Hi, we need a new kit for the school robotics courses: a small four-wheel-drive robot car that avoids obstacles by itself. It drives up to a wall or a box, stops short, checks everything from hard left to hard right and goes off on the freer side. Pupils should be able to tell from across the room where it is looking, and it should have a bit of animal character. We'd sell about 3,000 a year. Parts and our own labour should stay under 25 euros a kit, so no big tooling bills. Pupils build it with hand tools; we do the soldering.

It runs indoors on hard floors and thin carpet. I want at least 0.5 m/s, 15 mm clear underneath for mats and cables, and a full turn within a lane 350 mm wide. It has to notice anything from 150 mm high upwards. Finished cars live in trays, so keep each one within 260 mm long, 190 wide and 180 high, wires included, and under 600 g. On top of that it carries 0.2 kg of modules that pupils add later. One charge should last an hour of driving, and a jammed wheel mustn't burn anything out. The course material is written for a controller of the Uno pattern (68.6 x 53.3 mm, USB-B) and a 7.4 V supply, and the schools already own 18650 cells and chargers.

On the making side we have printers, a small board line with placing and reflow, a router, drills and laser cutters. Outside we have the usual firms for sheet metal, turning, moulding and springs, plus importers of hobby motors, electronics and screws.

# The design

## What the car has to do, in numbers

I allow 540 g for the car, an estimate with wires. With 0.2 kg of modules it weighs 0.74 kg, or 7.3 N: 1.8 N on each wheel. Three cases size the parts:

- **Turning on the spot**, when the tyres scrub sideways.
- **Set down on one wheel**: 7.3 N on one wheel and its mount.
- **A poke or light bump on the sensor**: I take 8 N.

## Turning, looking and carrying: the options

| Choice | Option | Result |
|---|---|---|
| Steering | Steered front axle, 120 mm wheelbase, 30° lock | Rear-axle radius 120/tan 30° = 208 mm; needs a lane over 580 mm. Loses |
| | **Left and right sides driven against each other** | Turns within about 280 mm, no linkage |
| Looking | Three fixed range sensors | Three 15° beams leave gaps, and nobody sees it look. Loses |
| | **One sensor on a servo, ±90°** | Covers the half circle, visibly |
| Structure | Moulded ABS | If the deck's mould costs 9,000 euros, that is 3 euros a kit in the first year. Loses on cost |
| | Laser-cut acrylic | No tooling, but dearer and brittle at slots. Loses |
| | **Laser-cut MDF, 2.5 mm** | No tooling, one sheet thickness for everything |
| Decks | Two, stacked | Shorter, but another plate and more posts, and the wiring is hidden. Loses |
| | **One** | 218 mm long; all fits in line |

From front to back the deck carries the head, the two stacked boards, the switch and the cells. The motors hang below it.

## Wheels and drive

I use the common 1:48 hobby gear motor with its 65 x 26 mm wheel. The track is 146 mm and the wheelbase 120 mm.

- **Speed:** 200 rpm x 0.204 m = 0.68 m/s unloaded, at the motor's rated 6 V.
- **Turn on the spot:** the wheels stand 73 mm beside and 60 mm ahead of or behind the centre. With a grip of 0.6, each must push 0.6 x 1.8 x 60/√(60² + 73²) = 0.69 N, or 0.022 N m at the tyre. The motor gives 0.018 N m lasting and 0.06 N m stalled, so a turn of a second or so is fine, but endless spinning is not.
- **Shaft bearing:** the tyre's middle overhangs the gearbox by 19 mm. The outer plain bearing sees about 2.3 x 1.8 = 4 N, and 17 N with the car on one wheel. On 5.4 x 1.9 mm that is 1.7 MPa at most, against about 40 MPa for ABS; wear is to be tested.

The wheel's hub is a push fit on the shaft's two flats, and a tapping screw keeps it on.

## Hanging a gear motor from a sheet

One upright plate per motor would be simplest. But a 2.5 mm plate in a 2.8 mm slot through a 2.5 mm deck can lean by atan(0.3/2.5), nearly 7°, and the wheel with it.

So each gearbox is clamped between two brackets, 21.3 mm apart, by two M3 screws. The overhanging wheel pushes the outer bracket up and pulls the inner one down. The deck therefore rests on a bar of the outer bracket, and the inner bracket's head bears on the deck's top. With the car on one wheel the outer takes 7.3 x 39.05/21.3 = 13.4 N and the inner 6 N. The axle also lies 20.5 mm ahead of or behind the brackets, which tips them with 7.3 x 20.5 = 150 N mm; whether their bars and the deck bear both has still to be worked out.

The outer bracket sits in an open notch in the deck's edge, so motor, bracket and screws slide in from the side as a unit. The upper nuts have 0.2 mm between their flats and the deck, and can't turn there. The screw heads end 1.1 mm short of the plane of the tyre's inner face.

## A head that pans

A 9 g servo hangs under a plate on two 35 mm posts. This puts the sensor's axis 112 mm above the floor, below the top of a 150 mm box, and leaves 16.6 mm under the servo for its lead.

The head has a moment of inertia of about 5.5 x 10⁻⁶ kg m². Reaching 500°/s in 0.05 s takes 0.001 N m. With the wires' pull and friction I expect 0.02 N m at most, still to be tested. The servo gives 0.06 N m lasting, but I estimate that its plastic gears bear only about 0.023 N m for long.

The face has cat's ears, and the two transducers are its eyes. It stands on two tabs glued into the head base, which is screwed to the servo's two-arm horn.

The weak place is the servo plate beside its window. An 8 N poke at eye height acts 29.5 mm above the plate's middle: 236 N mm. If the section through the servo's screw holes takes all of it, with 7.9 mm of width and 8.2 mm³, the stress is 29 MPa. That is about all that thin MDF bears, so the plate must get wider beside the window.

## Power, boards and a jammed wheel

Two 18650 cells in series give 7.4 V. The bridges lose 1.7 V running, so the motors see 5.7 V. Full cells give them 6.7 V against a rating of 6 V, so the car's program caps the duty at 90%.

A stalled motor takes (7.4 - 2.3)/(6 + 0.5) = 0.78 A, and (8.4 - 2.5)/(6 + 0.5) = 0.91 A on full cells. The usual 0.6 A bridge is too small, so the shield has 1 A bridges. Each serves two motors; its heat when both jam must be worked out. Each motor has a resettable fuse that holds 0.35 A and trips at 0.7 A. At 90% duty a stalled motor takes only about 0.7 A at 7.4 V, and 0.9 x (6 - 2.3)/(6 + 0.5) = 0.51 A at 6 V, on nearly empty cells, which may never trip it and can burn the motor out. The shield itself must measure each motor's current and switch off a motor that stays above 0.35 A for longer than a start or a turn takes; the delay has to be worked out. The servo has its own 5 V converter.

The schools' own cells may lack a protection circuit, and then a short in the leads ahead of the shield, or a deep discharge, can start a fire. A two-cell protection board at the holder must cut off both, and come on by itself whenever cells are put in, which many don't; it adds to the cost, and its trip current has to be worked out.

The controller keeps the Uno outline, holes and sockets, but without the R3's extra SCL and SDA contacts. Long pins hold the shield 1 mm above the USB socket and the power jack. Both boards suit our own line.

## How each piece is made

| Piece | Count | Material | Process |
|---|---|---|---|
| Deck | 1 | MDF | laser-cut, then countersunk from below |
| Inner and outer brackets | 4 + 4 | MDF | laser-cut |
| Servo plate, head base, face | 1 each | MDF | laser-cut |
| Controller, motor shield | 1 each | FR4 | etched, placed, soldered |
| Gear motors | 4 | ABS, acetal, steel | bought |
| Wheels | 4 | ABS rim, TPE tyre | bought |
| Servo and horn, range sensor | 1 each | PC and acetal; FR4 and aluminium | bought |
| Posts | 6 | nylon | bought |
| Cell holder, switch | 1 each | PP; PA66 | bought |
| Cells | 2 | lithium-ion | bought, or the schools' own |
| Connectors, wires, tape, cable tie, screws, nuts and washers | as needed | plastics, brass and copper; steel | bought |

The laser asks for flat parts. Depth comes from slots, tabs and bought posts: the bracket slots have 0.3 mm of play, and the face's slots 0.15 mm, so that their walls rather than the glue take a knock. The one second operation is countersinking under the four board posts, because two of them stand over a gear motor with a gap of 0.5 mm or less.

## Wires that move and wires that don't

The motor leads rise through two 12 mm holes to screw terminals. Tape round each motor takes a pull off its solder tags. The servo lead drops through the nose hole and runs back under the deck.

The battery lead from the switch to the shield also runs under the deck, and up through the right wire hole. Left loose, its slack hangs to about 18 mm above the floor, and nothing stops it from sinking further. So a cable tie through two 3.2 mm holes holds it up against the deck.

The sensor's four wires arch over the head to the shield, and this loop takes up the panning. Its top is at about 160 mm. Ground and 5 V share a three-place plug with a blind middle, which doesn't fit across the signal or servo pins.

## Building and mending

1. Fit the posts and inner brackets to the deck.
2. Slide in each motor with its outer bracket and screws, and fit the nuts.
3. Fit the cell holder, switch, controller and shield, then clamp the motor and battery leads, and tie the lead from the switch up to the deck.
4. Fit the servo under its plate, and the plate on its posts.
5. Screw the base to the horn and drive the centre screw. Screw the sensor to the face, then glue the face in.
6. Plug in the sensor and servo, push on and screw the wheels, and insert the cells.

A motor comes out sideways once its wheel, nuts and leads are off.

## Check against the brief

| Target | Verdict |
|---|---|
| 0.5 m/s | Met at 7.4 V: 0.68 x 0.9 x 5.7/6 = 0.58 unloaded at 90% duty, about 0.55 with 5% rolling drag; missed below about 6.9 V, with only about 0.42 at 6 V, so the shield needs bridges that lose less, rated above the 8.4/6.5 = 1.3 A that a stalled motor can then take; carpet and nearly empty cells to be tested |
| 15 mm clear underneath | Met: 19 under the brackets; about 20 under the battery lead, whose slack the cable tie holds up |
| Turn in a 350 mm lane | Met by geometry: about 280 with the head turned |
| Notice things from 150 mm high | Met in height: sensor axis at 112 mm; not across the car's width: at 200 mm the 15° beam is about 53 mm wide and the car 172, so the program must swing the head as it drives; soft or slanted surfaces to be tested |
| Left to right, visibly | Met: ±90°; how clearly it shows, to be tested with pupils |
| Stop short of a wall | To be tested with the program, like the choice of the freer side |
| 260 x 190 x 180 mm | Met: 227 long, 235 while the head pans; 172 wide; about 160 high with wires |
| Under 600 g | Met by estimate: 540 g; to be weighed |
| 0.2 kg of modules | Met for deck and drive: 2 N midway between the brackets gives 2 x 79/4 = 40 N mm, or 0.4 MPa beside the switch, and the drive's sums include the modules; only 26 mm of deck is free between boards and switch, shared with the wire holes and the cable tie; four 3.2 mm holes there, 24 x 15 mm apart, take M3 posts for modules; fit to be tested |
| One hour | 2.2 Ah/1.3 A = 1.7 h; to be tested |
| Jammed wheel | Not met with the fuses alone, least of all on weak cells; bridge rated 1 A, above the stall current of 0.91 A on full cells; the shield's switching off, on full and on weak cells, to be tested |
| Uno pattern, 7.4 V, the schools' cells | Met for board and voltage; the holder suits protected cells 68 mm long, shorter ones to be tested; unprotected ones aren't safe yet |
| Hand tools | Screws, nuts, a cable tie and one glued joint; to be tested with pupils |
| 25 euros | Not costed; parts and labour must be added up before release; served by MDF without tooling, one sheet thickness and catalogue drives |

Weak points, and what they need:

- The transducers lead the deck's nose by 9 mm and there is no bumper. A full-speed crash that meets only the head may put 14 N or more on it, an estimate, and can break its mount. The deck needs a bumper that reaches past the transducers.
- A head forced round by hand can strip the servo's gears; a joint that slips first has to be added.
- The horn's screws have only 1.4 mm of thread; their hold under the 8 N poke must be worked out.
- The single sensor plugs fit any 2.54 mm header pin, and the supply plug can be turned round. Shrouded headers that take their plugs one way only must replace these.
- At 200 mm the 15° beam passes over things lower than about 85 mm; the brief asks for 150 mm and up.

The model that follows doesn't have the cells' protection, the switching off of stalled motors, the bridges that lose less, the wider servo plate, the bumper, the slipping joint or the shrouded headers yet. We can't release the kit before all of them are in.

design.py (build123d, millimetres) builds the pieces and their assembly, and ends with product, the parts list, where each made piece names the folder of its shop programs. Its other words: bodies: what moves as one, the first standing still; joins: how the copies of a body hold; joints: a tree, each at 0 in the pose drawn; couples: gears, screws, belts and cables; rolls: how it runs on the floor; cables: drawn only; order: each copy with the way it comes from, and how far; show: about six seconds of the product at work; along: threaded on before the wire is fixed; in_place: wound, tied or threaded where it sits; yearly: how many are made in a year; spec: the ratings, loads, sizes and flows of such a product; drives: what moves each axis; tools: tool points with their payload. Part 1 of 3:

FILE: design.py
"""Four-wheel obstacle-avoiding kit car: an MDF deck, four gear motors, a controller with motor shield and a panning range sensor."""

import math

from build123d import *


# Layout: the origin lies on the floor under the middle of the front axle, the nose points to -y
SHEET = 2.5  # all MDF parts
TAB_PLAY = 0.3
TYRE_D, TYRE_W = 65, 26
AXLE_Z = TYRE_D / 2
WHEELBASE, TRACK = 120, 146
M3_CLEAR, M2_CLEAR, M16_CLEAR = 3.2, 2.2, 1.8

# TT gear motor 1:48; its shaft is the z axis, its inner face lies on z = 0 and its motor at -x
BOX_W, BOX_T, BOX_WALL = 22.4, 18.8, 1.2
BOX_NOSE, BOX_TAIL, NECK_END = 11.3, -26, -37.5
NECK_W, NECK_T = 21.4, 17.4
BOX_MID = BOX_T / 2
BOX_HOLE_X, BOX_HOLE_PITCH, BOX_HOLE_D = -20.5, 17.5, 3.1
LUG_X, LUG_D, LUG_T = 14.3, 5.4, 3
PEG_X, PEG_D, PEG_H, HOOK_X = -11, 4, 2, -33
LEAD_IN = 0.4  # chamfers of the peg, the screw holes and the deck's notches
SHAFT_D, SHAFT_FLATS, SHAFT_OUT = 5.4, 3.7, 9
SHAFT_PILOT_D, SHAFT_PILOT_L = 1.8, 8  # for the wheel's screw
CAN_D, CAN_FLATS, CAN_FRONT, CAN_BACK, CAP_BACK = 20.2, 15.1, -27.5, -47.5, -52  # size 130 motor
TAG_X, TAG_Y = -50, 5.5
BOX_SCREWS = [(-23.7, 5.6), (-23.7, -5.6)]
BOX_MODULE, BOX_PIN_D = 0.5, 1.5
BOX_STAGES = [(8, 20), (8, 20), (10, 24), (10, 32)]  # pinion and wheel, from the motor on
SECOND_GEAR_ANGLE, FIRST_GEAR_ANGLE = 162.5, -118  # from the output, and from the second gear
PINION_SHIFT = 0.45  # profile shift of all pinions; their wheels have the opposite
GEARBOX_X = 54  # outer faces
LEAD_D, LEAD_BEND_R, TAPE_X, TAPE_W, TAPE_T = 1.5, 5.5, -42.5, 5, 0.25  # the leads are taped to the can

# Deck
MOTOR_GAP = 0.5  # the upper motor nuts fit under the deck by their flats, and can't turn there
DECK_Z = AXLE_Z + BOX_W / 2 + MOTOR_GAP
DECK_TOP = DECK_Z + SHEET
DECK_HALF = GEARBOX_X + SHEET
NOSE_Y, NOSE_CORNER = -64, (44, -57)
WING_START, WING_MID, WING_TIP = (53, -56.5), (65, -52), (76, -38)
TAIL_Y, TAIL_R = 154, 6
SIDE_TAB_L, SIDE_TAB_X = 28, 72
NOSE_HOLE_Y, NOSE_HOLE_D = -36.5, 15
NOSE_SLOT_X, NOSE_SLOT_Y, NOSE_SLOT = 10, -53.5, (6.5, 3.5)
WING_SLOT_X, WING_SLOT_Y, WING_SLOT, WING_HOLE_D = 29, -52.5, (13, 1.8), 3.2
WIRE_HOLE_X, WIRE_HOLE_Y, WIRE_HOLE_D = 29, 60, 12
LEAD_HOLE, LEAD_HOLE_D = (20, 102), 6
MODULE_HOLES = [(12, 56), (12, 71)]  # on both sides, for M3 posts under the modules that pupils add
TIE_X, TIE_Y, TIE_W, TIE_T, TIE_ROOM = 4, 58, 2.5, 1, 2.3  # a cable tie holds the battery lead up to the deck
TIE_HEAD = (4.6, 4.4, 3.2)
COUNTERSINK_D = 6.3  # M3 under the board posts, two of which stand over a gearbox

# Motor brackets
STEM_W, BRACKET_HEAD_W, BRACKET_HEAD_H, BRACKET_FOOT = 10, 15, 4.5, 4.5
PILOT_W, PILOT_PLAY = 9, 0.2  # the outer bracket's ear takes the gear motor's peg
CATCH_HOLE_D = 3.4  # the inner bracket's holes catch the tips of both screws at once
BRACKET_XS = (GEARBOX_X - BOX_T - SHEET / 2, GEARBOX_X + SHEET / 2)
BRACKET_YS = (-BOX_HOLE_X, WHEELBASE + BOX_HOLE_X)
MOTOR_SCREW_L = 35

# Wheel, as sold for the TT gear motor; z is its axis, from the middle of the tyre outward
RIM_D, SEAT_D, RIM_WALL, LIP_T, BEAD_W = 51, 48.6, 1.5, 1.2, 2.4
WEB_Z, WEB_T, STAR_H, FLANGE_R = 7.5, 1.8, 3, 20.5
SPOKES, SPOKE_TIP_W, SPOKE_TIP_R, VALLEY_R, VALLEY_FILLET = 5, 5.6, 22, 10.5, 2.5
DISH_R, CAP_R = 8, 4.3
HUB_D, HUB_GAP, HUB_GRIP = 8, 1, 0.02  # on and off by hand with about 55 N
HUB_FLOOR, HUB_CORE_D, HUB_SCREW_HOLE, WHEEL_SCREW = 1.5, 5, 2.4, (2.2, 8)
HUB_END = GEARBOX_X + HUB_GAP - TRACK / 2
SHAFT_END = GEARBOX_X + SHAFT_OUT - TRACK / 2
DRAFT = 0.7
TREAD_H, SHOULDER_R, TREAD_SEAM = 0.7, 2, (0.2, 0.3)  # the seam's height and width
TYRE_WALL, BEAD_GRIP = 2.4, 1  # the beads are stretched 2% on their seats
TREAD_ROWS, BLOCK_L, BLOCK_ROOT, BLOCK_DRAFT = 32, 5.2, 0.8, 15
TREAD_BLOCKS = [(0.3, 4.2, 0.5, 14), (4.7, 8.5, 0.6, -14), (8.8, 12.7, 0.2, 8)]  # at the root: from and to across, lead, slant in degrees

# SG90 servo; its output is the z axis, the underside of its flanges lies on z = 0
SERVO_L, SERVO_W, SERVO_WALL, SERVO_NEAR = 22.2, 11.8, 0.7, 5.9
SERVO_MID = SERVO_NEAR - SERVO_L / 2
SERVO_UP, SERVO_SEAM, SERVO_DOWN, BOSS_TOP = 6.4, -11, -15.9, 10.4
FLANGE_L, FLANGE_T, FLANGE_PITCH = 32.3, 2.5, 27.8
BOSS_D, SMALL_BOSS_D = 11.4, 5.6
SPLINE_D, SPLINE_ROOT_D, SPLINE_TEETH, SPLINE_FROM, SPLINE_TOP = 4.8, 4.4, 21, 11.3, 13.6
SERVO_STAGES = [(9, 47), (10, 38), (8, 32), (7, 23)]
SERVO_MODULES = [0.2, 0.25, 0.3, 0.4]
SERVO_PIN_X, SERVO_MOTOR_X, SERVO_PIN_D, POT_SHAFT_D = -6, -11.6, 1, 1.4
SERVO_SCREWS = [(SERVO_MID + x, y) for x in (-9.9, 9.9) for y in (-4.7, 4.7)]
SERVO_BOARD_Z = -13.3
HORN_REACH, HORN_T, HORN_HUB_D, HORN_SCREW_X = 16.3, 1.4, 7, 10.5  # two tapping screws pass right through its arms
HORN_TOP = SPLINE_TOP + HORN_T
PAN_Y, PAN_RANGE = -49, 90

# Servo plate and posts
POST_D, SERVO_POST_L, BOARD_POST_L = 6.4, 35, 14
SERVO_POST_Y, SERVO_POST_PITCH = -23.5, 20
SERVO_POSTS = [(SERVO_MID + side * SERVO_POST_PITCH / 2, SERVO_POST_Y) for side in (-1, 1)]
PLATE_W, PLATE_FRONT, PLATE_BACK, WINDOW_PLAY = 35, -58, -18.5, 0.5
PLATE_Z = DECK_TOP + SERVO_POST_L
SERVO_Z = PLATE_Z - FLANGE_T

# Head; heights from the top of its base
FACE_Y, FACE_W, BROW_H, EAR_H = -65, 46.5, 28, 35.5
EAR_ROOT_X, EAR_TIP_X, TUFT_X, TUFT_ROOT_X, TUFT_H, CREST_H = 15.5, 22.8, 9.4, 6.7, 30.4, 29.3
EYE_H, EYE_PITCH, EYE_HOLE_D = 15.8, 26, 16.4
MOUTH_H, MOUTH = 8.3, (11, 4.6)
FACE_TAB_X, FACE_TAB_W, FACE_TAB_L = 8, 8.5, 2.9  # the tabs stand proud under the base
FACE_TAB_PLAY = 0.15  # so close that the slots' walls, and not the glued edge, bear a knock
BASE_FRONT, BASE_SHOULDER, BASE_BACK, BASE_BACK_W = -67.5, -56, -41, 30
BASE_Z = SERVO_Z + HORN_TOP
FACE_Z = BASE_Z + SHEET

# HC-SR04 range sensor; the front of its board lies on z = 0, its pins point to +y
SENSOR_BOARD, SENSOR_HOLES, SENSOR_PIN_Y = (45, 20), (41, 16), 7.5
TRANSDUCER_D, TRANSDUCER_H, MESH_D, MESH_PITCH = 16, 12, 12.8, 0.9
SENSOR_GAP = 1.3  # an M1.6 nut keeps the solder joints off the face

# Boards: Arduino Uno outline, holes and socket rows
PCB_T, PITCH, PIN, PIN_HOLE = 1.6, 2.54, 0.64, 1
UNO_OUTLINE = [(0, 0), (66.04, 0), (66.04, 2.54), (68.58, 5.08), (68.58, 37.85), (66.04, 40.39), (66.04, 51.82), (64.52, 53.34), (0, 53.34)]
UNO_HOLES = [(13.97, 2.54), (15.24, 50.8), (66.04, 7.62), (66.04, 35.56)]
POWER_ROW, ANALOG_ROW, HIGH_ROW, LOW_ROW = (27.94, 2.54, 8), (50.8, 2.54, 6), (23.88, 50.8, 8), (45.72, 50.8, 8)  # first pin, pins, turn if any
UNO_ROWS = [POWER_ROW, ANALOG_ROW, HIGH_ROW, LOW_ROW]
SHIELD_POWER_ROW = (POWER_ROW[0] + 2 * PITCH, POWER_ROW[1], 6)
SHIELD_ROWS = [SHIELD_POWER_ROW, ANALOG_ROW, HIGH_ROW, LOW_ROW]
SIGNAL_ROW = (ANALOG_ROW[0] - PITCH / 2, ANALOG_ROW[1] + 2 * PITCH, 2)  # A0, A1
SUPPLY_ROW = (ANALOG_ROW[0] + 5 * PITCH, ANALOG_ROW[1] + 2 * PITCH, 3, 90)  # ground, key, 5 V
SUPPLY_KEY = 1  # the strip has no pin there and its plug no hole, so the plug doesn't go across the signal or servo pins
SERVO_ROWS = [(2.2, 48.8 + k * PITCH, 3) for k in (0, 1)]
LINK_ROWS = [SIGNAL_ROW, SUPPLY_ROW]
JUMPER_ROW, JUMPER_PITCH = (33.5, 8.5, 2), 2  # 2.0 mm series: its link fits no other pins, and the 2.54 mm plugs don't fit side by side on it
JUMPER_PIN, JUMPER_PIN_HOLE, JUMPER_PIN_OUT = 0.5, 0.8, 4
SOCKET_H, SOCKET_DEPTH, PIN_OUT, PIN_TAIL, PLUG_L = 8.5, 6.5, 6, 3, 12
STACKING_PIN_OUT = 7.5  # these pins bottom in the sockets, and hold the shield 1 above the USB socket and the power jack
CONTACT, JUMPER_CONTACT = (pin - 0.03 for pin in (PIN, JUMPER_PIN))  # the opening of a contact spring, and of a header's bar
TERMINAL_PITCH, TERMINAL_H, TERMINAL_FRONT, TERMINAL_BACK, TERMINAL_WIRE_Z, TERMINAL_HOLE = 5, 10, 4, 3.6, 3, 1.3
TERMINAL_SCREW_L, FERRULE_W, FERRULE_L = 4, 1.3, 6
MOTOR_TERMINALS = [(4, 22.7, -90), (64.4, 28, 90)]  # middle and turn; the first has all its solder joints between the power jack and the USB socket
POWER_TERMINAL = (21, 4.6, 0)
USB_AT, USB_FRONT, USB_BACK, USB_W, USB_H, USB_SHEET = (8.7, 41), -15, 1.5, 12.1, 10.9, 0.3  # USB 2.0 type B
USB_PINS, USB_PIN_HOLE = [(0, -1.25), (0, 1.25), (-2, 1.25), (-2, -1.25)], 0.9
USB_LEGS, USB_LEG_HOLE = [(-4.7, -6), (-4.7, 6)], 2.3
JACK_AT, JACK_FRONT, JACK_BACK, JACK_W, JACK_H = (9.6, 6.7), -13.7, 0.7, 9, 11  # for a 5.5 x 2.1 DC plug; its origin lies on pin 1
JACK_PINS, JACK_PIN_HOLE = [(0, 0), (-6, 0), (-3, -4.7)], 1.6
ICSP_AT = (63.63, 30.48)  # pin 1 of the programming header
BOARD_X, BOARD_Y = -19.6, -2.5
BOARD_POSTS = [(BOARD_X + x, BOARD_Y + y) for x, y in UNO_HOLES]
UNO_Z = DECK_TOP + BOARD_POST_L
SHIELD_Z = UNO_Z + PCB_T + SOCKET_H - SOCKET_DEPTH + STACKING_PIN_OUT + PITCH

# Supply: two 18650 cells in an open holder, and a snap-in rocker switch
HOLDER_Y, HOLDER_L, HOLDER_W, HOLDER_H, HOLDER_WALL = 131.5, 77, 41, 17, 1.5
HOLDER_HOLES = [(-18, 0), (18, 0)]
CELL_D, CELL_L, CELL_PITCH, CELL_Z = 18.4, 68, 19.4, 13.5  # 18650 with its protection board
CONTACT_X = HOLDER_L / 2 - HOLDER_WALL
CELL_PLUS_X = CONTACT_X - 1.2
SWITCH_Y, SWITCH_RIM, SWITCH_CUT, SWITCH_DEPTH, SWITCH_TABS, SWITCH_TILT = 84, (21, 15, 2), (19.2, 13), 12.5, (0, 7), 10

# Fasteners
PAN_HEADS = {1.6: (3.2, 1.3), 1.7: (3.2, 1.4), 2: (4, 1.6), 2.2: (4.2, 1.8), 3: (5.6, 2.4)}  # diameter and height
NUTS = {1.6: (3.2, 1.3), 2: (4, 1.6), 3: (5.5, 2.4)}  # across flats and height
WASHER_D, WASHER_T = 7, 0.5  # M3
SUNK_HEAD_D, POST_SCREW_L = 5.5, 10  # 2 d or more of thread in the nylon posts

UP = (Align.CENTER, Align.CENTER, Align.MIN)
DOWN = (Align.CENTER, Align.CENTER, Align.MAX)


def polar(radius, degrees, origin=(0, 0)):
    return origin[0] + radius * math.cos(math.radians(degrees)), origin[1] + radius * math.sin(math.radians(degrees))


def both_sides(points):
    return [(side * x, y) for x, y in points for side in (-1, 1)]


def row_pins(row, pitch=PITCH):
    x, y, count, *turn = row
    return [polar(k * pitch, sum(turn), (x, y)) for k in range(count)]


def fitted(row):
    """The places of a row that have a pin."""
    return [k for k in range(row[2]) if (row, k) != (SUPPLY_ROW, SUPPLY_KEY)]


def terminal_pins(terminal, poles):
    x, y, turn = terminal
    return [polar((k - (poles - 1) / 2) * TERMINAL_PITCH, turn, (x, y)) for k in range(poles)]


# ---------------------------------------------------------------- MDF parts


def make_deck(countersunk=True):
    tab_front, tab_back = (WHEELBASE - SIDE_TAB_L) / 2, (WHEELBASE + SIDE_TAB_L) / 2
    with BuildPart() as deck:
        with BuildSketch() as outline:
            with BuildLine():
                ThreePointArc((-NOSE_CORNER[0], NOSE_CORNER[1]), (0, NOSE_Y), NOSE_CORNER)
                with BuildLine() as side:
                    Line(NOSE_CORNER, WING_START)
                    ThreePointArc(WING_START, WING_MID, WING_TIP)
                    Polyline(WING_TIP, (DECK_HALF, WING_TIP[1]), (DECK_HALF, tab_front), (SIDE_TAB_X, tab_front), (SIDE_TAB_X, tab_back), (DECK_HALF, tab_back), (DECK_HALF, TAIL_Y))
                mirror(side.line, about=Plane.YZ)
                Line((-DECK_HALF, TAIL_Y), (DECK_HALF, TAIL_Y))
            make_face()
            fillet([v for v in outline.vertices() if WING_TIP[1] - 1 < v.Y < TAIL_Y - 1], 2.5)
            fillet(outline.vertices().group_by(Axis.Y)[-1], TAIL_R)
            with Locations(*both_sides([(x, y) for x in BRACKET_XS for y in BRACKET_YS])):  # slots and edge notches for the brackets
                Rectangle(SHEET + TAB_PLAY, STEM_W + TAB_PLAY, mode=Mode.SUBTRACT)
            chamfer([v for v in outline.vertices() if abs(abs(v.X) - DECK_HALF) < 0.01 and any(abs(v.Y - y) < STEM_W for y in BRACKET_YS)], LEAD_IN)
            with Locations((0, NOSE_HOLE_Y)):
                Circle(NOSE_HOLE_D / 2, mode=Mode.SUBTRACT)
            with Locations(*both_sides([(NOSE_SLOT_X, NOSE_SLOT_Y)])):  # spare mounts
                SlotOverall(*NOSE_SLOT, mode=Mode.SUBTRACT)
            with Locations(*both_sides([(WING_SLOT_X, WING_SLOT_Y)])):
                SlotOverall(*WING_SLOT, mode=Mode.SUBTRACT)
                Circle(WING_HOLE_D / 2, mode=Mode.SUBTRACT)
            with Locations(*both_sides([(WIRE_HOLE_X, WIRE_HOLE_Y)])):
                Circle(WIRE_HOLE_D / 2, mode=Mode.SUBTRACT)
            with Locations(LEAD_HOLE):
                Circle(LEAD_HOLE_D / 2, mode=Mode.SUBTRACT)
            with Locations((0, SWITCH_Y)):
                Rectangle(*SWITCH_CUT, mode=Mode.SUBTRACT)
            with Locations(*SERVO_POSTS, *BOARD_POSTS, *[(x, HOLDER_Y + y) for x, y in HOLDER_HOLES], *both_sides([(TIE_X, TIE_Y), *MODULE_HOLES])):
                Circle(M3_CLEAR / 2, mode=Mode.SUBTRACT)
        extrude(amount=SHEET)
        if countersunk:
            with Locations(*BOARD_POSTS):
                Cone(COUNTERSINK_D / 2, M3_CLEAR / 2, (COUNTERSINK_D - M3_CLEAR) / 2, align=UP, mode=Mode.SUBTRACT)
    return deck.part


def bracket(bars, hole_d, pilot=0):
    """A stem with cross bars that start at those heights, and an ear out to the pilot hole. The origin lies midway between its screws, at the height of the axle."""
    foot = -BOX_HOLE_PITCH / 2 - BRACKET_FOOT
    with BuildPart() as plate:
        with BuildSketch() as outline:
            with Locations((0, (bars[0] + foot) / 2)):
                Rectangle(STEM_W, bars[0] - foot)
            with Locations(*[(0, bar + BRACKET_HEAD_H / 2) for bar in bars]):
                Rectangle(BRACKET_HEAD_W, BRACKET_HEAD_H)
            levels = outline.vertices().group_by(Axis.Y)
            fillet(levels[0] + levels[-1], 1)
            if pilot:
                Rectangle(pilot, PILOT_W, align=(Align.MIN, Align.CENTER))
                with Locations((pilot, 0)):
                    Circle(PILOT_W / 2)
                    Circle((PEG_D + PILOT_PLAY) / 2, mode=Mode.SUBTRACT)
            with GridLocations(1, BOX_HOLE_PITCH, 1, 2):
                Circle(hole_d / 2, mode=Mode.SUBTRACT)
        extrude(amount=SHEET)
    return plate.part


def make_inner_bracket():
    """The overhanging wheel pulls it down: its head bears on top of the deck."""
    return bracket([DECK_TOP - AXLE_Z], CATCH_HOLE_D)


def make_outer_bracket():
    """The wheel pushes it up: the deck rests on its lower bar"""
    return bracket([DECK_TOP + TAB_PLAY - AXLE_Z, DECK_Z - BRACKET_HEAD_H - AXLE_Z], M3_CLEAR, pilot=PEG_X - BOX_HOLE_X)


def make_servo_plate():
    """The origin lies on the pan axis."""
    with BuildPart() as plate:
        with BuildSketch():
            with Locations((SERVO_MID, (PLATE_FRONT + PLATE_BACK) / 2 - PAN_Y)):
                RectangleRounded(PLATE_W, PLATE_BACK - PLATE_FRONT, 1)
            with Locations((SERVO_MID, 0)):
                Rectangle(SERVO_L + WINDOW_PLAY, SERVO_W + WINDOW_PLAY, mode=Mode.SUBTRACT)  # SG90 window and screws
                with GridLocations(FLANGE_PITCH, 1, 2, 1):
                    Circle(M2_CLEAR / 2, mode=Mode.SUBTRACT)
            with Locations(*[(x, y - PAN_Y) for x, y in SERVO_POSTS]):
                Circle(M3_CLEAR / 2, mode=Mode.SUBTRACT)
        extrude(amount=SHEET)
    return plate.part


def make_head_base():
    """The origin lies on the pan axis."""
    half = [(FACE_W / 2, BASE_FRONT - PAN_Y), (FACE_W / 2, BASE_SHOULDER - PAN_Y), (BASE_BACK_W / 2, BASE_BACK - PAN_Y)]
    with BuildPart() as base:
        with BuildSketch() as outline:
            Polygon(*half, *[(-x, y) for x, y in reversed(half)], align=None)
            fillet(outline.vertices().group_by(Axis.Y)[0], 1)
            fillet(outline.vertices().filter_by_position(Axis.Y, BASE_SHOULDER - PAN_Y - 1, BASE_BACK - PAN_Y + 1), 4)
            with Locations(*both_sides([(FACE_TAB_X, FACE_Y + SHEET / 2 - PAN_Y)])):
                Rectangle(FACE_TAB_W + FACE_TAB_PLAY, SHEET + FACE_TAB_PLAY, mode=Mode.SUBTRACT)
            Circle(2.5, mode=Mode.SUBTRACT)  # reaches the horn's centre screw
            with GridLocations(2 * HORN_SCREW_X, 1, 2, 1):
                Circle(1, mode=Mode.SUBTRACT)
        extrude(amount=SHEET)
    return base.part


def make_face_plate():
    """The origin lies in the middle of the edge that stands on the base."""
    half = [(FACE_W / 2, 0), (FACE_W / 2, EAR_H - 2), (EAR_TIP_X, EAR_H), (EAR_ROOT_X, BROW_H), (TUFT_X, BROW_H), (TUFT_X - 0.3, TUFT_H), (TUFT_ROOT_X, CREST_H)]
    with BuildPart() as face:
        with BuildSketch() as outline:
            Polygon(*half, *[(-x, y) for x, y in reversed(half)], align=None)
            fillet(outline.vertices().group_by(Axis.Y)[-1], 0.8)
            with Locations(*both_sides([(FACE_TAB_X, -FACE_TAB_L / 2)])):
                Rectangle(FACE_TAB_W, FACE_TAB_L)
            chamfer(outline.vertices().group_by(Axis.Y)[0], FACE_TAB_L - SHEET)
            with Locations((0, EYE_H)):  # HC-SR04 transducers and screws
                with GridLocations(EYE_PITCH, 1, 2, 1):
                    Circle(EYE_HOLE_D / 2, mode=Mode.SUBTRACT)
                with GridLocations(*SENSOR_HOLES, 2, 2):
                    Circle(M16_CLEAR / 2, mode=Mode.SUBTRACT)
            with Locations((0, MOUTH_H)):
                SlotOverall(*MOUTH, mode=Mode.SUBTRACT)
        extrude(amount=SHEET)
    return face.part


# ---------------------------------------------------------------- wheel (bought)


def drafted(length):
    return length * math.tan(math.radians(DRAFT))


def make_rim():
    edge, lip, seat, web_top, star_top = TYRE_W / 2, RIM_D / 2, SEAT_D / 2, WEB_Z + WEB_T, WEB_Z + STAR_H
    bore, bead, rib = seat - RIM_WALL - 0.2, edge - LIP_T, edge - LIP_T - BEAD_W
    outside = [(lip, edge), (lip, bead), (seat, bead), (seat, rib), (lip - 0.2, rib - 0.1), (lip - 0.2, rib - 0.9), (seat, rib - 1)]
    mouth = bore + drafted(edge + WEB_Z)
    with BuildPart() as rim:
        with BuildSketch(Plane.XZ):  # barrel with its lips, bead ribs and flange
            Polygon(*outside, *[(r, -z) for r, z in reversed(outside)], (mouth + 0.4, -edge), (mouth, 0.4 - edge), (bore, WEB_Z), (FLANGE_R, WEB_Z), (FLANGE_R, web_top),
                    (bore, web_top), (bore + 0.2, edge - 0.6), (bore + 0.8, edge), align=None)
        revolve(axis=Axis.Z)
        with BuildSketch(Plane.XY.offset(WEB_Z)) as star:
            lean = math.degrees(math.asin(SPOKE_TIP_W / 2 / SPOKE_TIP_R))
            Polygon(*[polar(r, k * 360 / SPOKES + turn) for k in range(SPOKES) for r, turn in ((SPOKE_TIP_R, -lean), (SPOKE_TIP_R, lean), (VALLEY_R, 180 / SPOKES))], align=None)
            fillet([v for v in star.vertices() if math.hypot(v.X, v.Y) < FLANGE_R], VALLEY_FILLET)
        extrude(amount=STAR_H, taper=2)
        with BuildSketch(Plane.XY.offset(WEB_Z)):  # the spokes are hollow behind
            with PolarLocations((DISH_R + WEB_T + FLANGE_R) / 2, SPOKES):
                Trapezoid(7.4, FLANGE_R - DISH_R - WEB_T, 80, rotation=-90)
        extrude(amount=STAR_H - WEB_T, taper=2, mode=Mode.SUBTRACT)
        with BuildSketch(Plane.XZ):  # dish round the centre boss
            Polygon((CAP_R - 0.4, star_top), (CAP_R, web_top), (DISH_R - 0.8, web_top), (DISH_R, star_top), align=None)
        revolve(axis=Axis.Z, mode=Mode.SUBTRACT)
        with Locations((0, 0, HUB_END)):
            Cone(HUB_D / 2, HUB_D / 2 + drafted(WEB_Z - HUB_END), WEB_Z - HUB_END, align=UP)
        with BuildSketch(Plane.XY.offset(HUB_END)):  # TT shaft, 5.4 with flats 3.7: the flats drive it, a screw keeps it on
            Circle((SHAFT_D - HUB_GRIP) / 2)
            Rectangle(SHAFT_FLATS - HUB_GRIP, SHAFT_D, mode=Mode.INTERSECT)
        extrude(amount=SHAFT_END - HUB_END, mode=Mode.SUBTRACT)
        with Locations((0, 0, HUB_END)):  # lead-in
            Cone(SHAFT_D / 2 + 0.4, SHAFT_FLATS / 2 - 0.3, 1, align=UP, mode=Mode.SUBTRACT)
        with Locations((0, 0, SHAFT_END)):
            Cylinder(HUB_SCREW_HOLE / 2, HUB_FLOOR, align=UP, mode=Mode.SUBTRACT)
        with Locations((0, 0, SHAFT_END + HUB_FLOOR)):  # way for the screw and its driver
            Cone(HUB_CORE_D / 2, HUB_CORE_D / 2 + drafted(star_top - SHAFT_END), star_top - SHAFT_END, align=UP, mode=Mode.SUBTRACT)
    return rim.part


def tyre_section(crown, half, inner, corner):
    """A section from the radius inner out to a spherical crown."""
    with BuildSketch(Plane.XZ) as section:
        Circle(crown)
        with Locations((inner, 0)):
            Rectangle(crown, 2 * half, align=(Align.MIN, Align.CENTER), mode=Mode.INTERSECT)
        fillet([v for v in section.vertices() if v.X > inner + 0.1 and abs(v.Y) > 0.1], corner)
    return section.sketch


def make_tyre():
    carcass, bead_r, bead_z = TYRE_D / 2 - TREAD_H, SEAT_D / 2 - BEAD_GRIP / 2, TYRE_W / 2 - LIP_T
    with BuildPart() as row:  # one row of six blocks; the pattern is the same from either side
        for start, end, lead, slant in TREAD_BLOCKS:
            skew = (end - start) / 2 * math.tan(math.radians(slant))
            corners = [(lead - skew - BLOCK_L / 2, start), (lead - skew + BLOCK_L / 2, start), (lead + skew + BLOCK_L / 2, end), (lead + skew - BLOCK_L / 2, end)]
            root = Plane.YZ.offset(math.sqrt(carcass**2 - end**2) - BLOCK_ROOT)
            for side in (-1, 1):
                with BuildPart() as block:
                    with BuildSketch(root):
                        Polygon(*[(side * u, side * w) for u, w in corners], align=None)
                    extrude(amount=4 * BLOCK_ROOT)
                    draft(block.faces().filter_by(Axis.X, reverse=True), root, BLOCK_DRAFT)
        Sphere(TYRE_D / 2, rotation=(0, 0, 180), mode=Mode.INTERSECT)
    with BuildPart() as tyre:
        revolve(tyre_section(carcass, TYRE_W / 2, bead_r, SHOULDER_R), axis=Axis.Z)
        with PolarLocations(0, TREAD_ROWS):
            add(row.part)
        with BuildSketch(Plane.XZ), Locations((carcass, 0)):  # mould seam round the crown
            Rectangle(2 * TREAD_SEAM[0], TREAD_SEAM[1])
        revolve(axis=Axis.Z)
        revolve(tyre_section(carcass - TYRE_WALL, bead_z - BEAD_W + 0.1, bead_r - 1, SHOULDER_R), axis=Axis.Z, mode=Mode.SUBTRACT)  # hollow between the beads
        with Locations((0, 0, bead_z + LIP_T), (0, 0, -bead_z - LIP_T)):  # steps for the rim's lips
            Cylinder(RIM_D / 2 + 0.1, 2 * LIP_T, mode=Mode.SUBTRACT)
    return tyre.part


# ---------------------------------------------------------------- gear teeth of the bought drives


def teeth(count, module, shift, turn, z):
    """An involute outline of 20 degrees at height z, with a tooth that points along turn."""
    pressure, backlash = math.radians(20), 0.12
    base, root, tip = count / 2 * math.cos(pressure), count / 2 - 1.15 + shift, count / 2 + 0.85 + shift

    def half_tooth(r):
        roll = math.acos(min(base / r, 1))
        return math.degrees((math.pi / 2 + 2 * shift * math.tan(pressure) - backlash) / count + math.tan(pressure) - pressure - math.tan(roll) + roll)

    low = max(root, base)
    flank = [(root, half_tooth(root)), (r := low + 0.45 * (tip - low), half_tooth(r)), (tip, half_tooth(tip))]
    edges = []
    for k in range(count):
        middle = turn + k * 360 / count
        rising, falling, following = ([polar(r * module, at + side * a) for r, a in flank] for at, side in ((middle, -1), (middle, 1), (middle + 360 / count, -1)))
        edges += [Edge.make_three_point_arc(*rising), Edge.make_line(rising[-1], falling[-1]), Edge.make_three_point_arc(*falling[::-1]), Edge.make_line(falling[0], following[0])]
    return Plane.XY.offset(z) * Face(Wire(edges))


def pinion_teeth(count, module, toward, z):
    return teeth(count, module, PINION_SHIFT, toward, z)


def wheel_teeth(count, module, toward, z):
    return teeth(count, module, -PINION_SHIFT, toward + 180 / count, z)


def centre_distance(stage):
    return sum(stage) * BOX_MODULE / 2


def compound_gear(wheel, wheel_h, pinion, pinion_h, hub_d, hub_from, bore):
    with BuildPart() as gear:
        extrude(wheel, amount=wheel_h, dir=(0, 0, 1))
        extrude(pinion, amount=pinion_h, dir=(0, 0, 1))
        with Locations((0, 0, hub_from)):
            Cylinder(hub_d / 2, wheel.center().Z - hub_from, align=UP)
        Cylinder(bore / 2, 40, mode=Mode.SUBTRACT)
    return gear.part


# ---------------------------------------------------------------- TT gear motor (bought)

SECOND_GEAR_AT = polar(centre_distance(BOX_STAGES[3]), SECOND_GEAR_ANGLE)
FIRST_GEAR_AT = polar(centre_distance(BOX_STAGES[2]), FIRST_GEAR_ANGLE, SECOND_GEAR_AT)
CROWN_ANGLE = 180 + math.degrees(math.asin(FIRST_GEAR_AT[1] / centre_distance(BOX_STAGES[1])))  # from the first gear; the crown lies on the motor's axis
CROWN_AT = polar(centre_distance(BOX_STAGES[1]), CROWN_ANGLE, FIRST_GEAR_AT)
CROWN_R = BOX_STAGES[0][1] * BOX_MODULE / 2
GEAR_PINS = [CROWN_AT, FIRST_GEAR_AT, SECOND_GEAR_AT]
GEAR_SPANS = [(4.4, 10.9), (8.5, 13.6), (9.5, 17.4)]  # ends of each gear's hub
MOTOR_AXIS = Plane.YZ.shift_origin((0, 0, BOX_MID))


def can_section(x, less=0.0):
    with BuildSketch(MOTOR_AXIS.offset(x)) as section:
        Circle(CAN_D / 2 - less)
        Rectangle(CAN_D, CAN_FLATS - 2 * less, mode=Mode.INTERSECT)
    return section.sketch


def gearbox_half(align):
    with BuildPart() as half:
        with Locations(((BOX_NOSE + BOX_TAIL) / 2, 0, 0)):
            Box(BOX_NOSE - BOX_TAIL, BOX_W, BOX_T, align=UP)
        fillet(half.edges().filter_by(Axis.Z).group_by(Axis.X)[-1], 5)
        fillet(half.faces().filter_by(Plane.XY).edges(), 0.6)
        with BuildSketch(MOTOR_AXIS.offset(BOX_TAIL)):  # neck round the motor
            Circle(BOX_W / 2)
            Rectangle(NECK_W, NECK_T, mode=Mode.INTERSECT)
        extrude(amount=NECK_END - BOX_TAIL)
        with BuildSketch(Plane.XY.offset(BOX_MID)):  # front lug and hooks for the strap
            with Locations((LUG_X - 2, 0)):
                SlotCenterToCenter(4, LUG_D)
            with Locations((LUG_X, 0)):
                Circle(1.4, mode=Mode.SUBTRACT)
            with Locations((HOOK_X, 0)):
                Rectangle(2, NECK_W + 1.2)
        extrude(amount=LUG_T / 2, both=True)
        with Locations((PEG_X, 0, BOX_T)):
            Cylinder(PEG_D / 2, PEG_H, align=UP)
        chamfer(half.faces().sort_by(Axis.Z)[-1].edges(), LEAD_IN)
        with Locations((0, 0, BOX_T)):
            Cylinder(3.6, 0.7, align=UP)
        with BuildSketch(Plane.XY.offset(BOX_WALL)) as room:
            with Locations(((BOX_NOSE + BOX_TAIL - BOX_WALL) / 2, 0)):
                Rectangle(BOX_NOSE - BOX_TAIL - BOX_WALL, BOX_W - 2 * BOX_WALL)
            fillet(room.vertices().group_by(Axis.X)[-1], 5 - BOX_WALL)
            with Locations((BOX_TAIL, 0)):
                Rectangle(1, BOX_W, mode=Mode.SUBTRACT)
            with Locations((BOX_HOLE_X, 0)), GridLocations(1, BOX_HOLE_PITCH, 1, 2):
                Circle(2.2, mode=Mode.SUBTRACT)
            with Locations(*BOX_SCREWS):
                Circle(1.3, mode=Mode.SUBTRACT)
        extrude(amount=BOX_T - 2 * BOX_WALL, mode=Mode.SUBTRACT)
        with Locations(*[(x, y, BOX_WALL) for x, y in BOX_SCREWS]):
            Cylinder(2.2, 2, align=UP)
        for at, (low, high) in zip(GEAR_PINS, GEAR_SPANS):  # bosses that carry the pins and keep the gears at their height
            with Locations((*at, BOX_WALL)):
                Cylinder(1.15, BOX_T - 2 * BOX_WALL, align=UP)
            with Locations((*at, low - 0.1)):
                Cylinder(1.2, high - low + 0.2, align=UP, mode=Mode.SUBTRACT)
            with Locations((*at, BOX_MID)):
                Cylinder(BOX_PIN_D / 2, BOX_T - 1, mode=Mode.SUBTRACT)
        with Locations((0, 0, BOX_WALL)):  # blind bearing of the output
            Cylinder(SHAFT_D / 2 + 0.9, 3, align=UP)
            Cylinder(SHAFT_D / 2 + 0.05, BOX_T, align=UP, mode=Mode.SUBTRACT)
        extrude(can_section(CAN_FRONT), amount=NECK_END - CAN_FRONT, mode=Mode.SUBTRACT)
        with BuildSketch(MOTOR_AXIS.offset(CAN_FRONT)):
            Circle(3.1)
        extrude(amount=2.5, mode=Mode.SUBTRACT)
        with Locations((BOX_HOLE_X, 0, 0)), GridLocations(1, BOX_HOLE_PITCH, 1, 2):
            Cylinder(BOX_HOLE_D / 2, BOX_T, align=UP, mode=Mode.SUBTRACT)
            with Locations((0, 0, BOX_T)):
                Cone(BOX_HOLE_D / 2, BOX_HOLE_D / 2 + LEAD_IN, LEAD_IN, align=DOWN, mode=Mode.SUBTRACT)
        with Locations(*BOX_SCREWS):
            Cylinder(1.7, 1.8, align=UP, mode=Mode.SUBTRACT)
            Cylinder(0.85, 15, align=UP, mode=Mode.SUBTRACT)
        with Locations((0, 0, BOX_MID)):
            Box(120, 40, 40, align=align, mode=Mode.INTERSECT)
        chamfer([e for e in half.faces().filter_by(Plane.XY).filter_by_position(Axis.Z, BOX_MID - 0.01, BOX_MID + 0.01).sort_by(SortBy.AREA)[-1].outer_wire().edges()
                 if e.center().X > BOX_TAIL + 5 and abs(e.center().Y) > BOX_W / 2 - 0.1], 0.15)  # seam
    return half.part


def make_gearbox_inner_half():
    return gearbox_half(DOWN)


def make_gearbox_outer_half():
    return gearbox_half(UP)


def make_motor_can():
    with BuildPart() as can:
        extrude(can_section(CAN_FRONT), amount=CAN_BACK - CAN_FRONT)
        extrude(can_section(CAN_FRONT - 0.5, 0.5), amount=CAN_BACK - CAN_FRONT, mode=Mode.SUBTRACT)
        with BuildSketch(MOTOR_AXIS.offset(CAN_FRONT)):  # front bush
            Circle(3.1)
        extrude(amount=1.3)
        with BuildSketch(MOTOR_AXIS.offset(CAN_FRONT)):
            Circle(1.03)
        extrude(amount=2, both=True, mode=Mode.SUBTRACT)
    return can.part


def make_motor_magnets():
    with BuildPart() as magnets:
        with BuildSketch(MOTOR_AXIS.offset(CAN_FRONT - 3)):
            Circle(CAN_D / 2 - 0.5)
            Circle(6.8, mode=Mode.SUBTRACT)
            Rectangle(CAN_D, 11, mode=Mode.INTERSECT)
        extrude(amount=-13)
    return magnets.part


def make_motor_brushes():
    with BuildPart() as brushes:
        with Locations((TAG_X, 0, 0)), GridLocations(1, 2 * TAG_Y, 1, 2):  # solder tags
            Box(1.8, 0.3, 4.5, align=UP)
        with BuildSketch(Plane.YZ.offset(TAG_X)):
            Polygon((TAG_Y, 4.5), (1.9, BOX_MID - 1), (1.9, BOX_MID + 1), (1.7, BOX_MID + 1), (1.7, BOX_MID - 1.1), (TAG_Y, 4.1), align=None)
            mirror(about=Plane.YZ)
        extrude(amount=0.9, both=True)
    return brushes.part


def make_motor_cap():
    with BuildPart() as cap:
        extrude(can_section(CAN_BACK), amount=CAP_BACK - CAN_BACK)
        extrude(can_section(CAN_BACK, 1), amount=CAP_BACK - CAN_BACK + 0.8, mode=Mode.SUBTRACT)
        with BuildSketch(MOTOR_AXIS.offset(CAP_BACK)):  # rear bush
            Circle(4.5)
        extrude(amount=-1.5)
        with BuildSketch(MOTOR_AXIS.offset(CAP_BACK)):
            Circle(1.03)
        extrude(amount=1, both=True, mode=Mode.SUBTRACT)
        add(make_motor_brushes(), mode=Mode.SUBTRACT)
    return cap.part


def armature(diameter, length, z):
    """Three poles on their hub."""
    with BuildPart() as poles:
        with BuildSketch(Plane.XY.offset(z)):
            Circle(diameter / 2)
            with PolarLocations(0.3 * diameter, 3):
                Circle(0.12 * diameter, mode=Mode.SUBTRACT)
            with PolarLocations(0.45 * diameter, 3):
                Rectangle(0.2 * diameter, 0.1 * diameter, mode=Mode.SUBTRACT)
        extrude(amount=length)
    return poles.part


def make_motor_rotor():
    """Its z runs along the gear motor's x."""
    with BuildPart() as rotor:
        with Locations((0, 0, CAP_BACK - 0.9)):
            Cylinder(1, CROWN_AT[0] - CROWN_R + 1.5 - CAP_BACK + 0.9, align=UP)
        add(armature(12.8, 10, CAN_FRONT - 14.5))
        with Locations((0, 0, CAP_BACK + 0.9)):  # commutator and spacer
            Cylinder(1.65, CAN_FRONT - CAP_BACK - 1.5, align=UP)
    return rotor.part


def make_motor_pinion():
    with BuildPart() as pinion:
        extrude(pinion_teeth(BOX_STAGES[0][0], BOX_MODULE, -90, CROWN_AT[0] - CROWN_R - 1.2), amount=2.7, dir=(0, 0, 1))
        Cylinder(1, -2 * CAN_BACK, mode=Mode.SUBTRACT)
    return pinion.part


def make_motor_strap():
    with BuildPart() as strap:
        with BuildSketch(Plane.XY.offset(BOX_MID)) as loop:
            with Locations((CAP_BACK - 2.1, 0)):
                Rectangle(HOOK_X + 3 - CAP_BACK + 2.1, NECK_W + 1.2, align=(Align.MIN, Align.CENTER))
            fillet(loop.vertices().group_by(Axis.X)[0], 2)
            with Locations((CAP_BACK - 1.5 + 20, 0)):
                RectangleRounded(40, NECK_W, 1.4, mode=Mode.SUBTRACT)
        extrude(amount=2.7, both=True)
        with Locations((HOOK_X, 0, BOX_MID)):
            Box(2, BOX_W + 2, LUG_T + 0.2, mode=Mode.SUBTRACT)
    return strap.part


def make_crown_gear():
    (low, high), count = GEAR_SPANS[0], BOX_STAGES[0][1]
    line = BOX_MID - (BOX_STAGES[0][0] / 2 + PINION_SHIFT) * BOX_MODULE  # middle height of the crown's teeth
    root = line - 1.1 * BOX_MODULE
    with BuildPart() as tooth:
        with BuildSketch(Plane.YZ.offset(CROWN_R - 0.2)):
            Polygon((-0.5, root), (0.5, root), (0.14, line + 0.3), (-0.14, line + 0.3), align=None)
        extrude(amount=0.8)
    with BuildPart() as crown:
        with Locations((0, 0, root)):
            Cylinder(CROWN_R + 0.65, 1.2, align=DOWN)
            Cylinder(1.5, root - low, align=DOWN)
        with PolarLocations(0, count, 180 / count):
            add(tooth.part)
        extrude(pinion_teeth(BOX_STAGES[1][0], BOX_MODULE, CROWN_ANGLE + 180, root), amount=high - root, dir=(0, 0, 1))
        Cylinder(BOX_PIN_D / 2 + 0.03, 40, mode=Mode.SUBTRACT)
    return crown.part


def make_first_gear():
    low, high = GEAR_SPANS[1]
    return compound_gear(wheel_teeth(BOX_STAGES[1][1], BOX_MODULE, CROWN_ANGLE, low + 0.2), 2, pinion_teeth(BOX_STAGES[2][0], BOX_MODULE, FIRST_GEAR_ANGLE + 180, low + 2.2), high - low - 2.2, 3, low, BOX_PIN_D + 0.06)


def make_second_gear():
    low, high = GEAR_SPANS[2]
    return compound_gear(wheel_teeth(BOX_STAGES[2][1], BOX_MODULE, FIRST_GEAR_ANGLE, low + 1.7), 2.2, pinion_teeth(BOX_STAGES[3][0], BOX_MODULE, SECOND_GEAR_ANGLE + 180, low + 3.9), high - low - 3.9, 3, low, BOX_PIN_D + 0.06)


def make_output_shaft():
    with BuildPart() as shaft:
        with BuildSketch(Plane.XY.offset(BOX_T)):
            Circle(SHAFT_D / 2)
            Rectangle(SHAFT_FLATS, SHAFT_D, mode=Mode.INTERSECT)
        extrude(amount=SHAFT_OUT)
        chamfer(shaft.faces().sort_by(Axis.Z)[-1].edges(), 0.3)
        with Locations((0, 0, BOX_WALL + 0.1)):
            Cylinder(SHAFT_D / 2, BOX_T + 0.6 - BOX_WALL, align=UP)
        extrude(wheel_teeth(BOX_STAGES[3][1], BOX_MODULE, SECOND_GEAR_ANGLE, BOX_T - BOX_WALL - 3.6), amount=3.2, dir=(0, 0, 1))
        with Locations((0, 0, BOX_T - BOX_WALL - 0.1)):  # thrust collar
            Cylinder(3.6, 0.3, align=DOWN)
        with Locations((0, 0, BOX_T + SHAFT_OUT)):
            Cylinder(SHAFT_PILOT_D / 2, SHAFT_PILOT_L, align=DOWN, mode=Mode.SUBTRACT)
    return shaft.part


def make_gear_pin():
    with BuildPart() as pin:
        Cylinder(BOX_PIN_D / 2, BOX_T - 1)
    return pin.part


def make_lead_tape():
    """Wound round the can and over both leads, it takes a pull off the solder tags."""
    flat, reach = -CAN_FLATS / 2, math.sqrt(CAN_D**2 - CAN_FLATS**2) / 2
    over = [(reach, flat), (TAG_Y + LEAD_D / 2, flat - LEAD_D)]
    with BuildPart() as tape:
        with BuildSketch(MOTOR_AXIS.offset(TAPE_X)) as wrapped:
            Circle(CAN_D / 2)
            Rectangle(CAN_D, CAN_FLATS, mode=Mode.INTERSECT)
            Polygon(*[(-u, v) for u, v in over], *reversed(over), align=None)
            inside = wrapped.sketch_local
            offset(amount=TAPE_T, kind=Kind.INTERSECTION)
            add(inside, mode=Mode.SUBTRACT)
        extrude(amount=-TAPE_W)
    return tape.part


# ---------------------------------------------------------------- SG90 servo (bought)


def servo_shell(low, high, room_low, room_high):
    with BuildPart() as shell:
        with BuildSketch(Plane.XY.offset(low)), Locations((SERVO_MID, 0)):
            RectangleRounded(SERVO_L, SERVO_W, 0.6)
        extrude(amount=high - low)
        chamfer(shell.faces().filter_by(Plane.XY).edges(), 0.15)
        with BuildSketch(Plane.XY.offset(room_low)):
            with Locations((SERVO_MID, 0)):
                Rectangle(SERVO_L - 2 * SERVO_WALL, SERVO_W - 2 * SERVO_WALL)
            with Locations(*SERVO_SCREWS):
                Circle(0.8, mode=Mode.SUBTRACT)
        extrude(amount=room_high - room_low, mode=Mode.SUBTRACT)
        with Locations(*[(x, y, SERVO_DOWN) for x, y in SERVO_SCREWS]):
            Cylinder(0.5, 20, align=UP, mode=Mode.SUBTRACT)
            Cylinder(0.9, 0.7, align=UP, mode=Mode.SUBTRACT)
    return shell.part


def make_servo_top():
    with BuildPart() as top:
        add(servo_shell(0, SERVO_UP, 0, SERVO_UP - SERVO_WALL))
        with BuildSketch(), Locations((SERVO_MID, 0)):
            RectangleRounded(FLANGE_L, SERVO_W, 0.8)
            Rectangle(SERVO_L - 0.6, SERVO_W, mode=Mode.SUBTRACT)
            with GridLocations(FLANGE_PITCH, 1, 2, 1):
                Circle(1.05, mode=Mode.SUBTRACT)
        extrude(amount=FLANGE_T)
        for less, rise, mode in ((0, 0, Mode.ADD), (SERVO_WALL, SERVO_WALL, Mode.SUBTRACT)):  # covers of the output gear and the last pinion
            with BuildSketch(Plane.XY.offset(SERVO_UP - rise)):
                Circle(BOSS_D / 2 - less)
                with Locations((SERVO_PIN_X + 1, 0)):
                    SlotCenterToCenter(2, SMALL_BOSS_D - 2 * less)
            extrude(amount=BOSS_TOP - SERVO_UP, mode=mode)
        with Locations((0, 0, BOSS_TOP)):
            Cylinder(SPLINE_D / 2 + 0.04, 2, mode=Mode.SUBTRACT)
        with Locations((SERVO_PIN_X, 0, BOSS_TOP - 0.3)):
            Cylinder(SERVO_PIN_D / 2, 1, align=DOWN, mode=Mode.SUBTRACT)
    return top.part


def make_servo_middle():
    with BuildPart() as middle:
        add(servo_shell(SERVO_SEAM, 0, SERVO_SEAM, -SERVO_WALL))
        for x, d in ((0, POT_SHAFT_D + 0.06), (SERVO_PIN_X, SERVO_PIN_D), (SERVO_MOTOR_X, 3)):
            with Locations((x, 0)):
                Cylinder(d / 2, 4, mode=Mode.SUBTRACT)
    return middle.part


def make_servo_bottom():
    with BuildPart() as bottom:
        add(servo_shell(SERVO_DOWN, SERVO_SEAM, SERVO_DOWN + SERVO_WALL + 0.3, SERVO_SEAM))
        with Locations((SERVO_NEAR, 0, SERVO_SEAM)):  # way out for the lead
            Box(2, 4, 1.6, align=DOWN, mode=Mode.SUBTRACT)
    return bottom.part


def make_servo_case_screw():
    with BuildPart() as screw:
        Cylinder(0.85, 0.6, align=UP)
        Cylinder(0.5, 18.5, align=DOWN)
        with Locations((0, 0, 0.6)):
            Box(1.1, 0.3, 0.7, mode=Mode.SUBTRACT)
            Box(0.3, 1.1, 0.7, mode=Mode.SUBTRACT)
    return screw.part


def make_servo_motor():
    floor = SERVO_BOARD_Z + 0.8
    with BuildPart() as motor:
        with BuildSketch(Plane.XY.offset(floor)):
            Circle(5)
            Rectangle(8, 10, mode=Mode.INTERSECT)
        extrude(amount=-SERVO_WALL - floor)
        Cylinder(1.5, SERVO_WALL, align=DOWN)
        with Locations((0, 0, floor + 1.5)):
            Cylinder(3.3, -floor - 3, align=UP, mode=Mode.SUBTRACT)
        Cylinder(0.43, -floor - 0.5, align=DOWN, mode=Mode.SUBTRACT)
    return motor.part


def make_servo_rotor():
    floor = SERVO_BOARD_Z + 0.8
    with BuildPart() as rotor:
        with Locations((0, 0, floor + 0.6)):
            Cylinder(0.4, 0.5 - floor, align=UP)
        with Locations((0, 0, floor + 1.6)):
            Cylinder(0.9, -floor - 3.2, align=UP)
        add(armature(6.2, 6, floor + 4))
        extrude(pinion_teeth(SERVO_STAGES[0][0], SERVO_MODULES[0], 0, 0.2), amount=1.3, dir=(0, 0, 1))
    return rotor.part


def servo_gear(stage, toward, hub_from, wheel_z, wheel_h, top, bore):
    """The wheel of one stage with the pinion of the next; toward: where the wheel's and the pinion's mates lie."""
    wheel = wheel_teeth(SERVO_STAGES[stage][1], SERVO_MODULES[stage], toward[0], wheel_z)
    pinion = pinion_teeth(SERVO_STAGES[stage + 1][0], SERVO_MODULES[stage + 1], toward[1], wheel_z + wheel_h)
    return compound_gear(wheel, wheel_h, pinion, top - wheel_z - wheel_h, 2.2, hub_from, bore + 0.06)


def make_servo_first_gear():
    return servo_gear(0, (180, 0), 0.1, 0.3, 1, 2.9, SERVO_PIN_D)


def make_servo_second_gear():
    return servo_gear(1, (180, 180), 0.1, 1.7, 1, 5, POT_SHAFT_D)


def make_servo_third_gear():
    return servo_gear(2, (0, 0), 3, 3.3, 1.6, BOSS_TOP - SERVO_WALL - 0.1, SERVO_PIN_D)


def spline_section(z):
    step = 360 / SPLINE_TEETH
    with BuildSketch(Plane.XY.offset(z)) as section:
        Polygon(*[polar(d / 2, (k + part) * step) for k in range(SPLINE_TEETH) for d, part in ((SPLINE_D, 0), (SPLINE_ROOT_D, 0.5))], align=None)
    return section.sketch


def make_servo_output():
    top = BOSS_TOP - SERVO_WALL - 0.1
    with BuildPart() as output:
        extrude(wheel_teeth(SERVO_STAGES[3][1], SERVO_MODULES[3], 180, top - 3), amount=3, dir=(0, 0, 1))
        with Locations((0, 0, SPLINE_FROM)):
            Cylinder(SPLINE_D / 2, SPLINE_FROM - 5.1, align=DOWN)
        extrude(spline_section(SPLINE_FROM), amount=SPLINE_TOP - SPLINE_FROM)
        with Locations((0, 0, 5.1)):  # shaft of the potentiometer
            Cylinder(POT_SHAFT_D / 2, 9, align=DOWN)
        with Locations((0, 0, SPLINE_TOP)):
            Cylinder(1, 5.5, align=DOWN, mode=Mode.SUBTRACT)
    return output.part


def make_servo_pin():
    with BuildPart() as pin:
        with Locations((0, 0, -SERVO_WALL)):
            Cylinder(SERVO_PIN_D / 2, BOSS_TOP - 0.3 + SERVO_WALL, align=UP)
    return pin.part

def make_servo_potentiometer():
    with BuildPart() as pot:
        with Locations((0, 0, -SERVO_WALL)):
            Cylinder(4.6, 4.2, align=DOWN)
            Cylinder(POT_SHAFT_D / 2 + 0.03, 3.4, align=DOWN, mode=Mode.SUBTRACT)
        with Locations((-3, 0, SERVO_BOARD_Z + 0.8)), GridLocations(1, 2.5, 1, 3):
            Box(0.3, 0.8, -SERVO_BOARD_Z - 5, align=UP)
    return pot.part


def make_servo_board():
    with BuildPart() as board:
        with Locations((SERVO_MID, 0, SERVO_BOARD_Z)):
            Box(SERVO_L - 3, 7, 0.8, align=UP)
            with Locations((3, 0)):
                Box(5, 4, 1.3, align=DOWN)
            with Locations((-3, 0)), GridLocations(3, 3, 2, 2):
                Box(2, 1.2, 0.8, align=DOWN)
    return board.part


def make_horn():
    with BuildPart() as horn:
        with BuildSketch(Plane.XY.offset(SPLINE_TOP)):
            Polygon((0, -3), (HORN_REACH - 2, -2), (HORN_REACH - 2, 2), (0, 3), (2 - HORN_REACH, 2), (2 - HORN_REACH, -2), align=None)
            with GridLocations(2 * HORN_REACH - 4, 1, 2, 1):
                Circle(2)
            with Locations(*both_sides([(HORN_SCREW_X + 2 * k, 0) for k in range(-2, 3)])):
                Circle(0.6, mode=Mode.SUBTRACT)
        extrude(amount=HORN_T)
        with Locations((0, 0, SPLINE_FROM)):
            Cylinder(HORN_HUB_D / 2, HORN_TOP - SPLINE_FROM, align=UP)
        chamfer(horn.faces().sort_by(Axis.Z)[0].edges(), 0.5)
        extrude(spline_section(SPLINE_FROM), amount=SPLINE_TOP - SPLINE_FROM, mode=Mode.SUBTRACT)  # 21-tooth micro servo spline
        with Locations((0, 0, HORN_TOP)):
            CounterBoreHole(M2_CLEAR / 2, 2.3, 0.6)
    return horn.part


# ---------------------------------------------------------------- HC-SR04 range sensor (bought)


def make_sensor_board():
    with BuildPart() as board:
        with BuildSketch():
            Rectangle(*SENSOR_BOARD)
            with GridLocations(*SENSOR_HOLES, 2, 2):
                Circle(M16_CLEAR / 2, mode=Mode.SUBTRACT)
            with Locations((0, SENSOR_PIN_Y - 1.5)), GridLocations(PITCH, 1, 4, 1):
                Rectangle(PIN, PIN, mode=Mode.SUBTRACT)
        extrude(amount=-PCB_T)
    return board.part


def make_sensor_chips():
    with BuildPart() as chips:
        with Locations((-13, -1, -PCB_T), (13, -1, -PCB_T)):
            Box(8.7, 3.9, 1.5, align=DOWN)
        with Locations((0, -2, -PCB_T)):
            Box(3.9, 8.7, 1.5, align=DOWN)
        with Locations((-12, 5, -PCB_T), (12, 5, -PCB_T), (-12, -6.5, -PCB_T), (12, -6.5, -PCB_T)), GridLocations(2, 1, 4, 1):
            Box(0.8, 1.6, 0.6, align=DOWN)
    return chips.part


def make_sensor_pins():
    with BuildPart() as pins:
        with GridLocations(PITCH, 1, 4, 1):
            with Locations((0, SENSOR_PIN_Y - 1.5, 1)):
                Box(PIN, PIN, 1 + PCB_T + (PITCH + PIN) / 2, align=DOWN)
            with Locations((0, SENSOR_PIN_Y - 1.5, -PCB_T - PITCH / 2)):
                Box(PIN, 1.5 + PITCH + PIN_OUT, PIN, align=(Align.CENTER, Align.MIN, Align.CENTER))
    return pins.part


def make_sensor_pin_bar():
    with BuildPart() as bar:
        with Locations((0, SENSOR_PIN_Y + PITCH / 2, -PCB_T)):
            Box(4 * PITCH, PITCH, PITCH, align=DOWN)
        add(make_sensor_pins(), mode=Mode.SUBTRACT)
    return bar.part


def make_crystal():
    with BuildPart() as crystal:
        with BuildSketch():
            SlotOverall(MOUTH[0] - 0.2, MOUTH[1] - 0.2)
        extrude(amount=0.6)
        with BuildSketch():
            SlotOverall(MOUTH[0] - 1.2, MOUTH[1] - 1.2)
        extrude(amount=3.5)
        fillet(crystal.faces().sort_by(Axis.Z)[-1].edges(), 0.4)
    return crystal.part


def make_transducer_can():
    with BuildPart() as can:
        Cylinder(TRANSDUCER_D / 2, TRANSDUCER_H, align=UP)
        fillet(can.edges().sort_by(Axis.Z)[-1], 0.5)
        with Locations((0, 0, 1)):
            Cylinder(TRANSDUCER_D / 2 - 0.5, TRANSDUCER_H - 1.5, align=UP, mode=Mode.SUBTRACT)
            Cylinder(MESH_D / 2, TRANSDUCER_H, align=UP, mode=Mode.SUBTRACT)
    return can.part


def make_transducer_mesh():
    """The black gauze with the sleeve and floor that line the can."""
    inside = TRANSDUCER_D / 2 - 0.5
    with BuildPart() as mesh:
        with Locations((0, 0, 1)):
            Cylinder(inside, TRANSDUCER_H - 1.5, align=UP)
        with Locations((0, 0, 4)):
            Cylinder(inside - 0.4, TRANSDUCER_H - 4.7, align=UP, mode=Mode.SUBTRACT)
        with BuildSketch(Plane.XY.offset(TRANSDUCER_H - 1).rotated((0, 0, 45))):
            with Locations(*[at for at in GridLocations(MESH_PITCH, MESH_PITCH, 14, 14).local_locations if at.position.length < MESH_D / 2]):
                Rectangle(MESH_PITCH - 0.15, MESH_PITCH - 0.15)
        extrude(amount=1, mode=Mode.SUBTRACT)
    return mesh.part


def make_transducer_cone():
    with BuildPart() as cone:
        with BuildSketch(Plane.XZ):  # piezo disc on its seat, and the cone that it drives
            Polygon((0, 4), (2, 4), (2, 7), (4.5, 7), (4.5, 7.5), (0.8, 7.5), (3.6, 10), (3.4, 10.2), (0.6, 8.2), (0, 8.4), align=None)
        revolve(axis=Axis.Z)
    return cone.part
